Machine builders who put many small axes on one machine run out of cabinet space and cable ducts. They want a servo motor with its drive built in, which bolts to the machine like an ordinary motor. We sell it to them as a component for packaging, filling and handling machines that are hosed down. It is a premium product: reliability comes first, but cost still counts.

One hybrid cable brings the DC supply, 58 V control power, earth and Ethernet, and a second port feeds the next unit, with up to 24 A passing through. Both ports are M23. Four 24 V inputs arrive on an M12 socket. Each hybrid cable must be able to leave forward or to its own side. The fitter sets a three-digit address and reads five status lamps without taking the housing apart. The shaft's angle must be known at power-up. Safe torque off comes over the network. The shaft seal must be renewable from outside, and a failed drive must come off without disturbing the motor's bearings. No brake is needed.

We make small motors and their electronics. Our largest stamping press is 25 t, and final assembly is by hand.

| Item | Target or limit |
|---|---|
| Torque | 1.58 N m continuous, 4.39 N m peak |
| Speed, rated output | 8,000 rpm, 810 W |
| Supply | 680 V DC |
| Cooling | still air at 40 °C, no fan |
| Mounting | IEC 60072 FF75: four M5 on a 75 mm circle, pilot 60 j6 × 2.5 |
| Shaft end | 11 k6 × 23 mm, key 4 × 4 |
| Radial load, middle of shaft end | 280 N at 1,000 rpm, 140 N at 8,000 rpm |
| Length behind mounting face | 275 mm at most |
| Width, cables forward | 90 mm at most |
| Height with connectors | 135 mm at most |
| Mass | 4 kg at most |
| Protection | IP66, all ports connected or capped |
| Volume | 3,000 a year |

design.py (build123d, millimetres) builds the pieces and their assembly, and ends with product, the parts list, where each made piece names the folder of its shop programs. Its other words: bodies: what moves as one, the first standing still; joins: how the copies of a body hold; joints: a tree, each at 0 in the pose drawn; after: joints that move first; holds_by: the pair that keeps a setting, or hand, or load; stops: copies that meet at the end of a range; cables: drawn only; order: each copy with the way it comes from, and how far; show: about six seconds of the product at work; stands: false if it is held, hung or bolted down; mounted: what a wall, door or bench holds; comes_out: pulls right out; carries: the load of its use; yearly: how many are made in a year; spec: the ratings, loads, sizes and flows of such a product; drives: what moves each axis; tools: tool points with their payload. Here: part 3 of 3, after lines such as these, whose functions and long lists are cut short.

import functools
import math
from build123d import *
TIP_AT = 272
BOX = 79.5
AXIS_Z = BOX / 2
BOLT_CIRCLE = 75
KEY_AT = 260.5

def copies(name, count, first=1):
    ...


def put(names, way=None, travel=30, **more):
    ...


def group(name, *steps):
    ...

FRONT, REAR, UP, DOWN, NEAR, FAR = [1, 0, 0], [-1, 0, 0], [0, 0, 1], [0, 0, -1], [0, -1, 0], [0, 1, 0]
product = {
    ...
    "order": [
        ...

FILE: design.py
        group("drive",
              put("Rear cover-1"), put(copies("Window", 5), REAR, 10), put("Lamp seal-1", FRONT, 10), put("Lamp board-1", FRONT, 10),
              put(copies("Lamp board screw", 2), FRONT, 10), put("Board bracket-1", FRONT, 10), put(copies("Bracket screw", 4), FRONT, 20),
              put("@board stack", FRONT, 15), put("@network board", FRONT, 15), put("Board comb-1", DOWN, 10),
              put("@shell", FRONT, 115),  # the lamp, link and input leads are plugged in first
              # The drive stands on its cover, which a fixture holds against the shell's O-ring, and is filled through the open end. It needs no dam:
              # a core for the bay hangs in from above, and a pin stands in each cap's hole.
              put("Potting-1", in_place="poured"),
              put([*copies("Elbow O-ring", 2), *copies("Cap O-ring", 3)], UP, 5), put(copies("Switch cap", 3), UP, 10),
              # Each elbow comes whole with its base and its leads, and is swivelled to reach its screws
              put(["Input elbow base-1", "Output elbow base-1"], UP, 10), put(copies("Elbow screw", 8), UP, 25), put(["Input elbow-1", "Output elbow-1"], UP, 10),
              put(["Pin insert-1", "Socket insert-1"], FRONT, 35),
              put(copies("Earth lug", 2), FRONT, 20), put(copies("Lock washer", 2, 2), FRONT, 20), put(copies("Earth screw", 2), FRONT, 25)),
        put("Flange-1"), put(["Front bearing inner ring-1", "Front bearing outer ring-1"], REAR, 20), put("Bore circlip-1", REAR, 10),
        put("@rotor", REAR, 50), put("Shaft circlip-1", FRONT, 35), put("Spigot O-ring-1", REAR, 15), put("@motor body", REAR, 110),
        put("Wave spring-1", REAR, 20), put("@shield", REAR, 30), put("Lead grommet-1", REAR, 20),
        put("@transition", REAR, 30), put(copies("Tie screw", 4), REAR, 150),
        put(["Encoder body-1", "Encoder hub-1"], REAR, 55), put("Lock washer-1", REAR, 40), put("Encoder screw-1", REAR, 50),
        put(copies("Tether screw", 2), REAR, 55),
        put("@drive", REAR, 45), put(copies("Corner screw", 4), REAR, 112), put("Shaft seal-1", FRONT, 32), put("Key-1", DOWN, 10)],
    "show": [
        {"move": {"input swivel": -120, "output swivel": 120}, "seconds": 1},
        {"move": {"input swivel": 0, "output swivel": 0}, "seconds": 1},
        {"light": True, "seconds": 0.4},
        {"move": {"shaft": 180}, "seconds": 0.8},
        {"move": {"shaft": 1620}, "seconds": 2, "steady": True},
        {"move": {"shaft": 1440}, "seconds": 0.8}],
    "stands": False,
    "mounted": ["Flange-1"],
    "spec": {
        "grams": 3510, "size": [TIP_AT, BOX, None], "volts": 680, "watts": 810, "ip": 66,  # with a cable or a blanking plug on each connector
        "mates": [["Flange-1", f"PCD {BOLT_CIRCLE}"]],
        "loads": [{"on": "Shaft-1", "newtons": 280, "way": DOWN, "at": [KEY_AT, 0, AXIS_Z]}, {"joint": "shaft", "newton_metres": 4.39}]}}
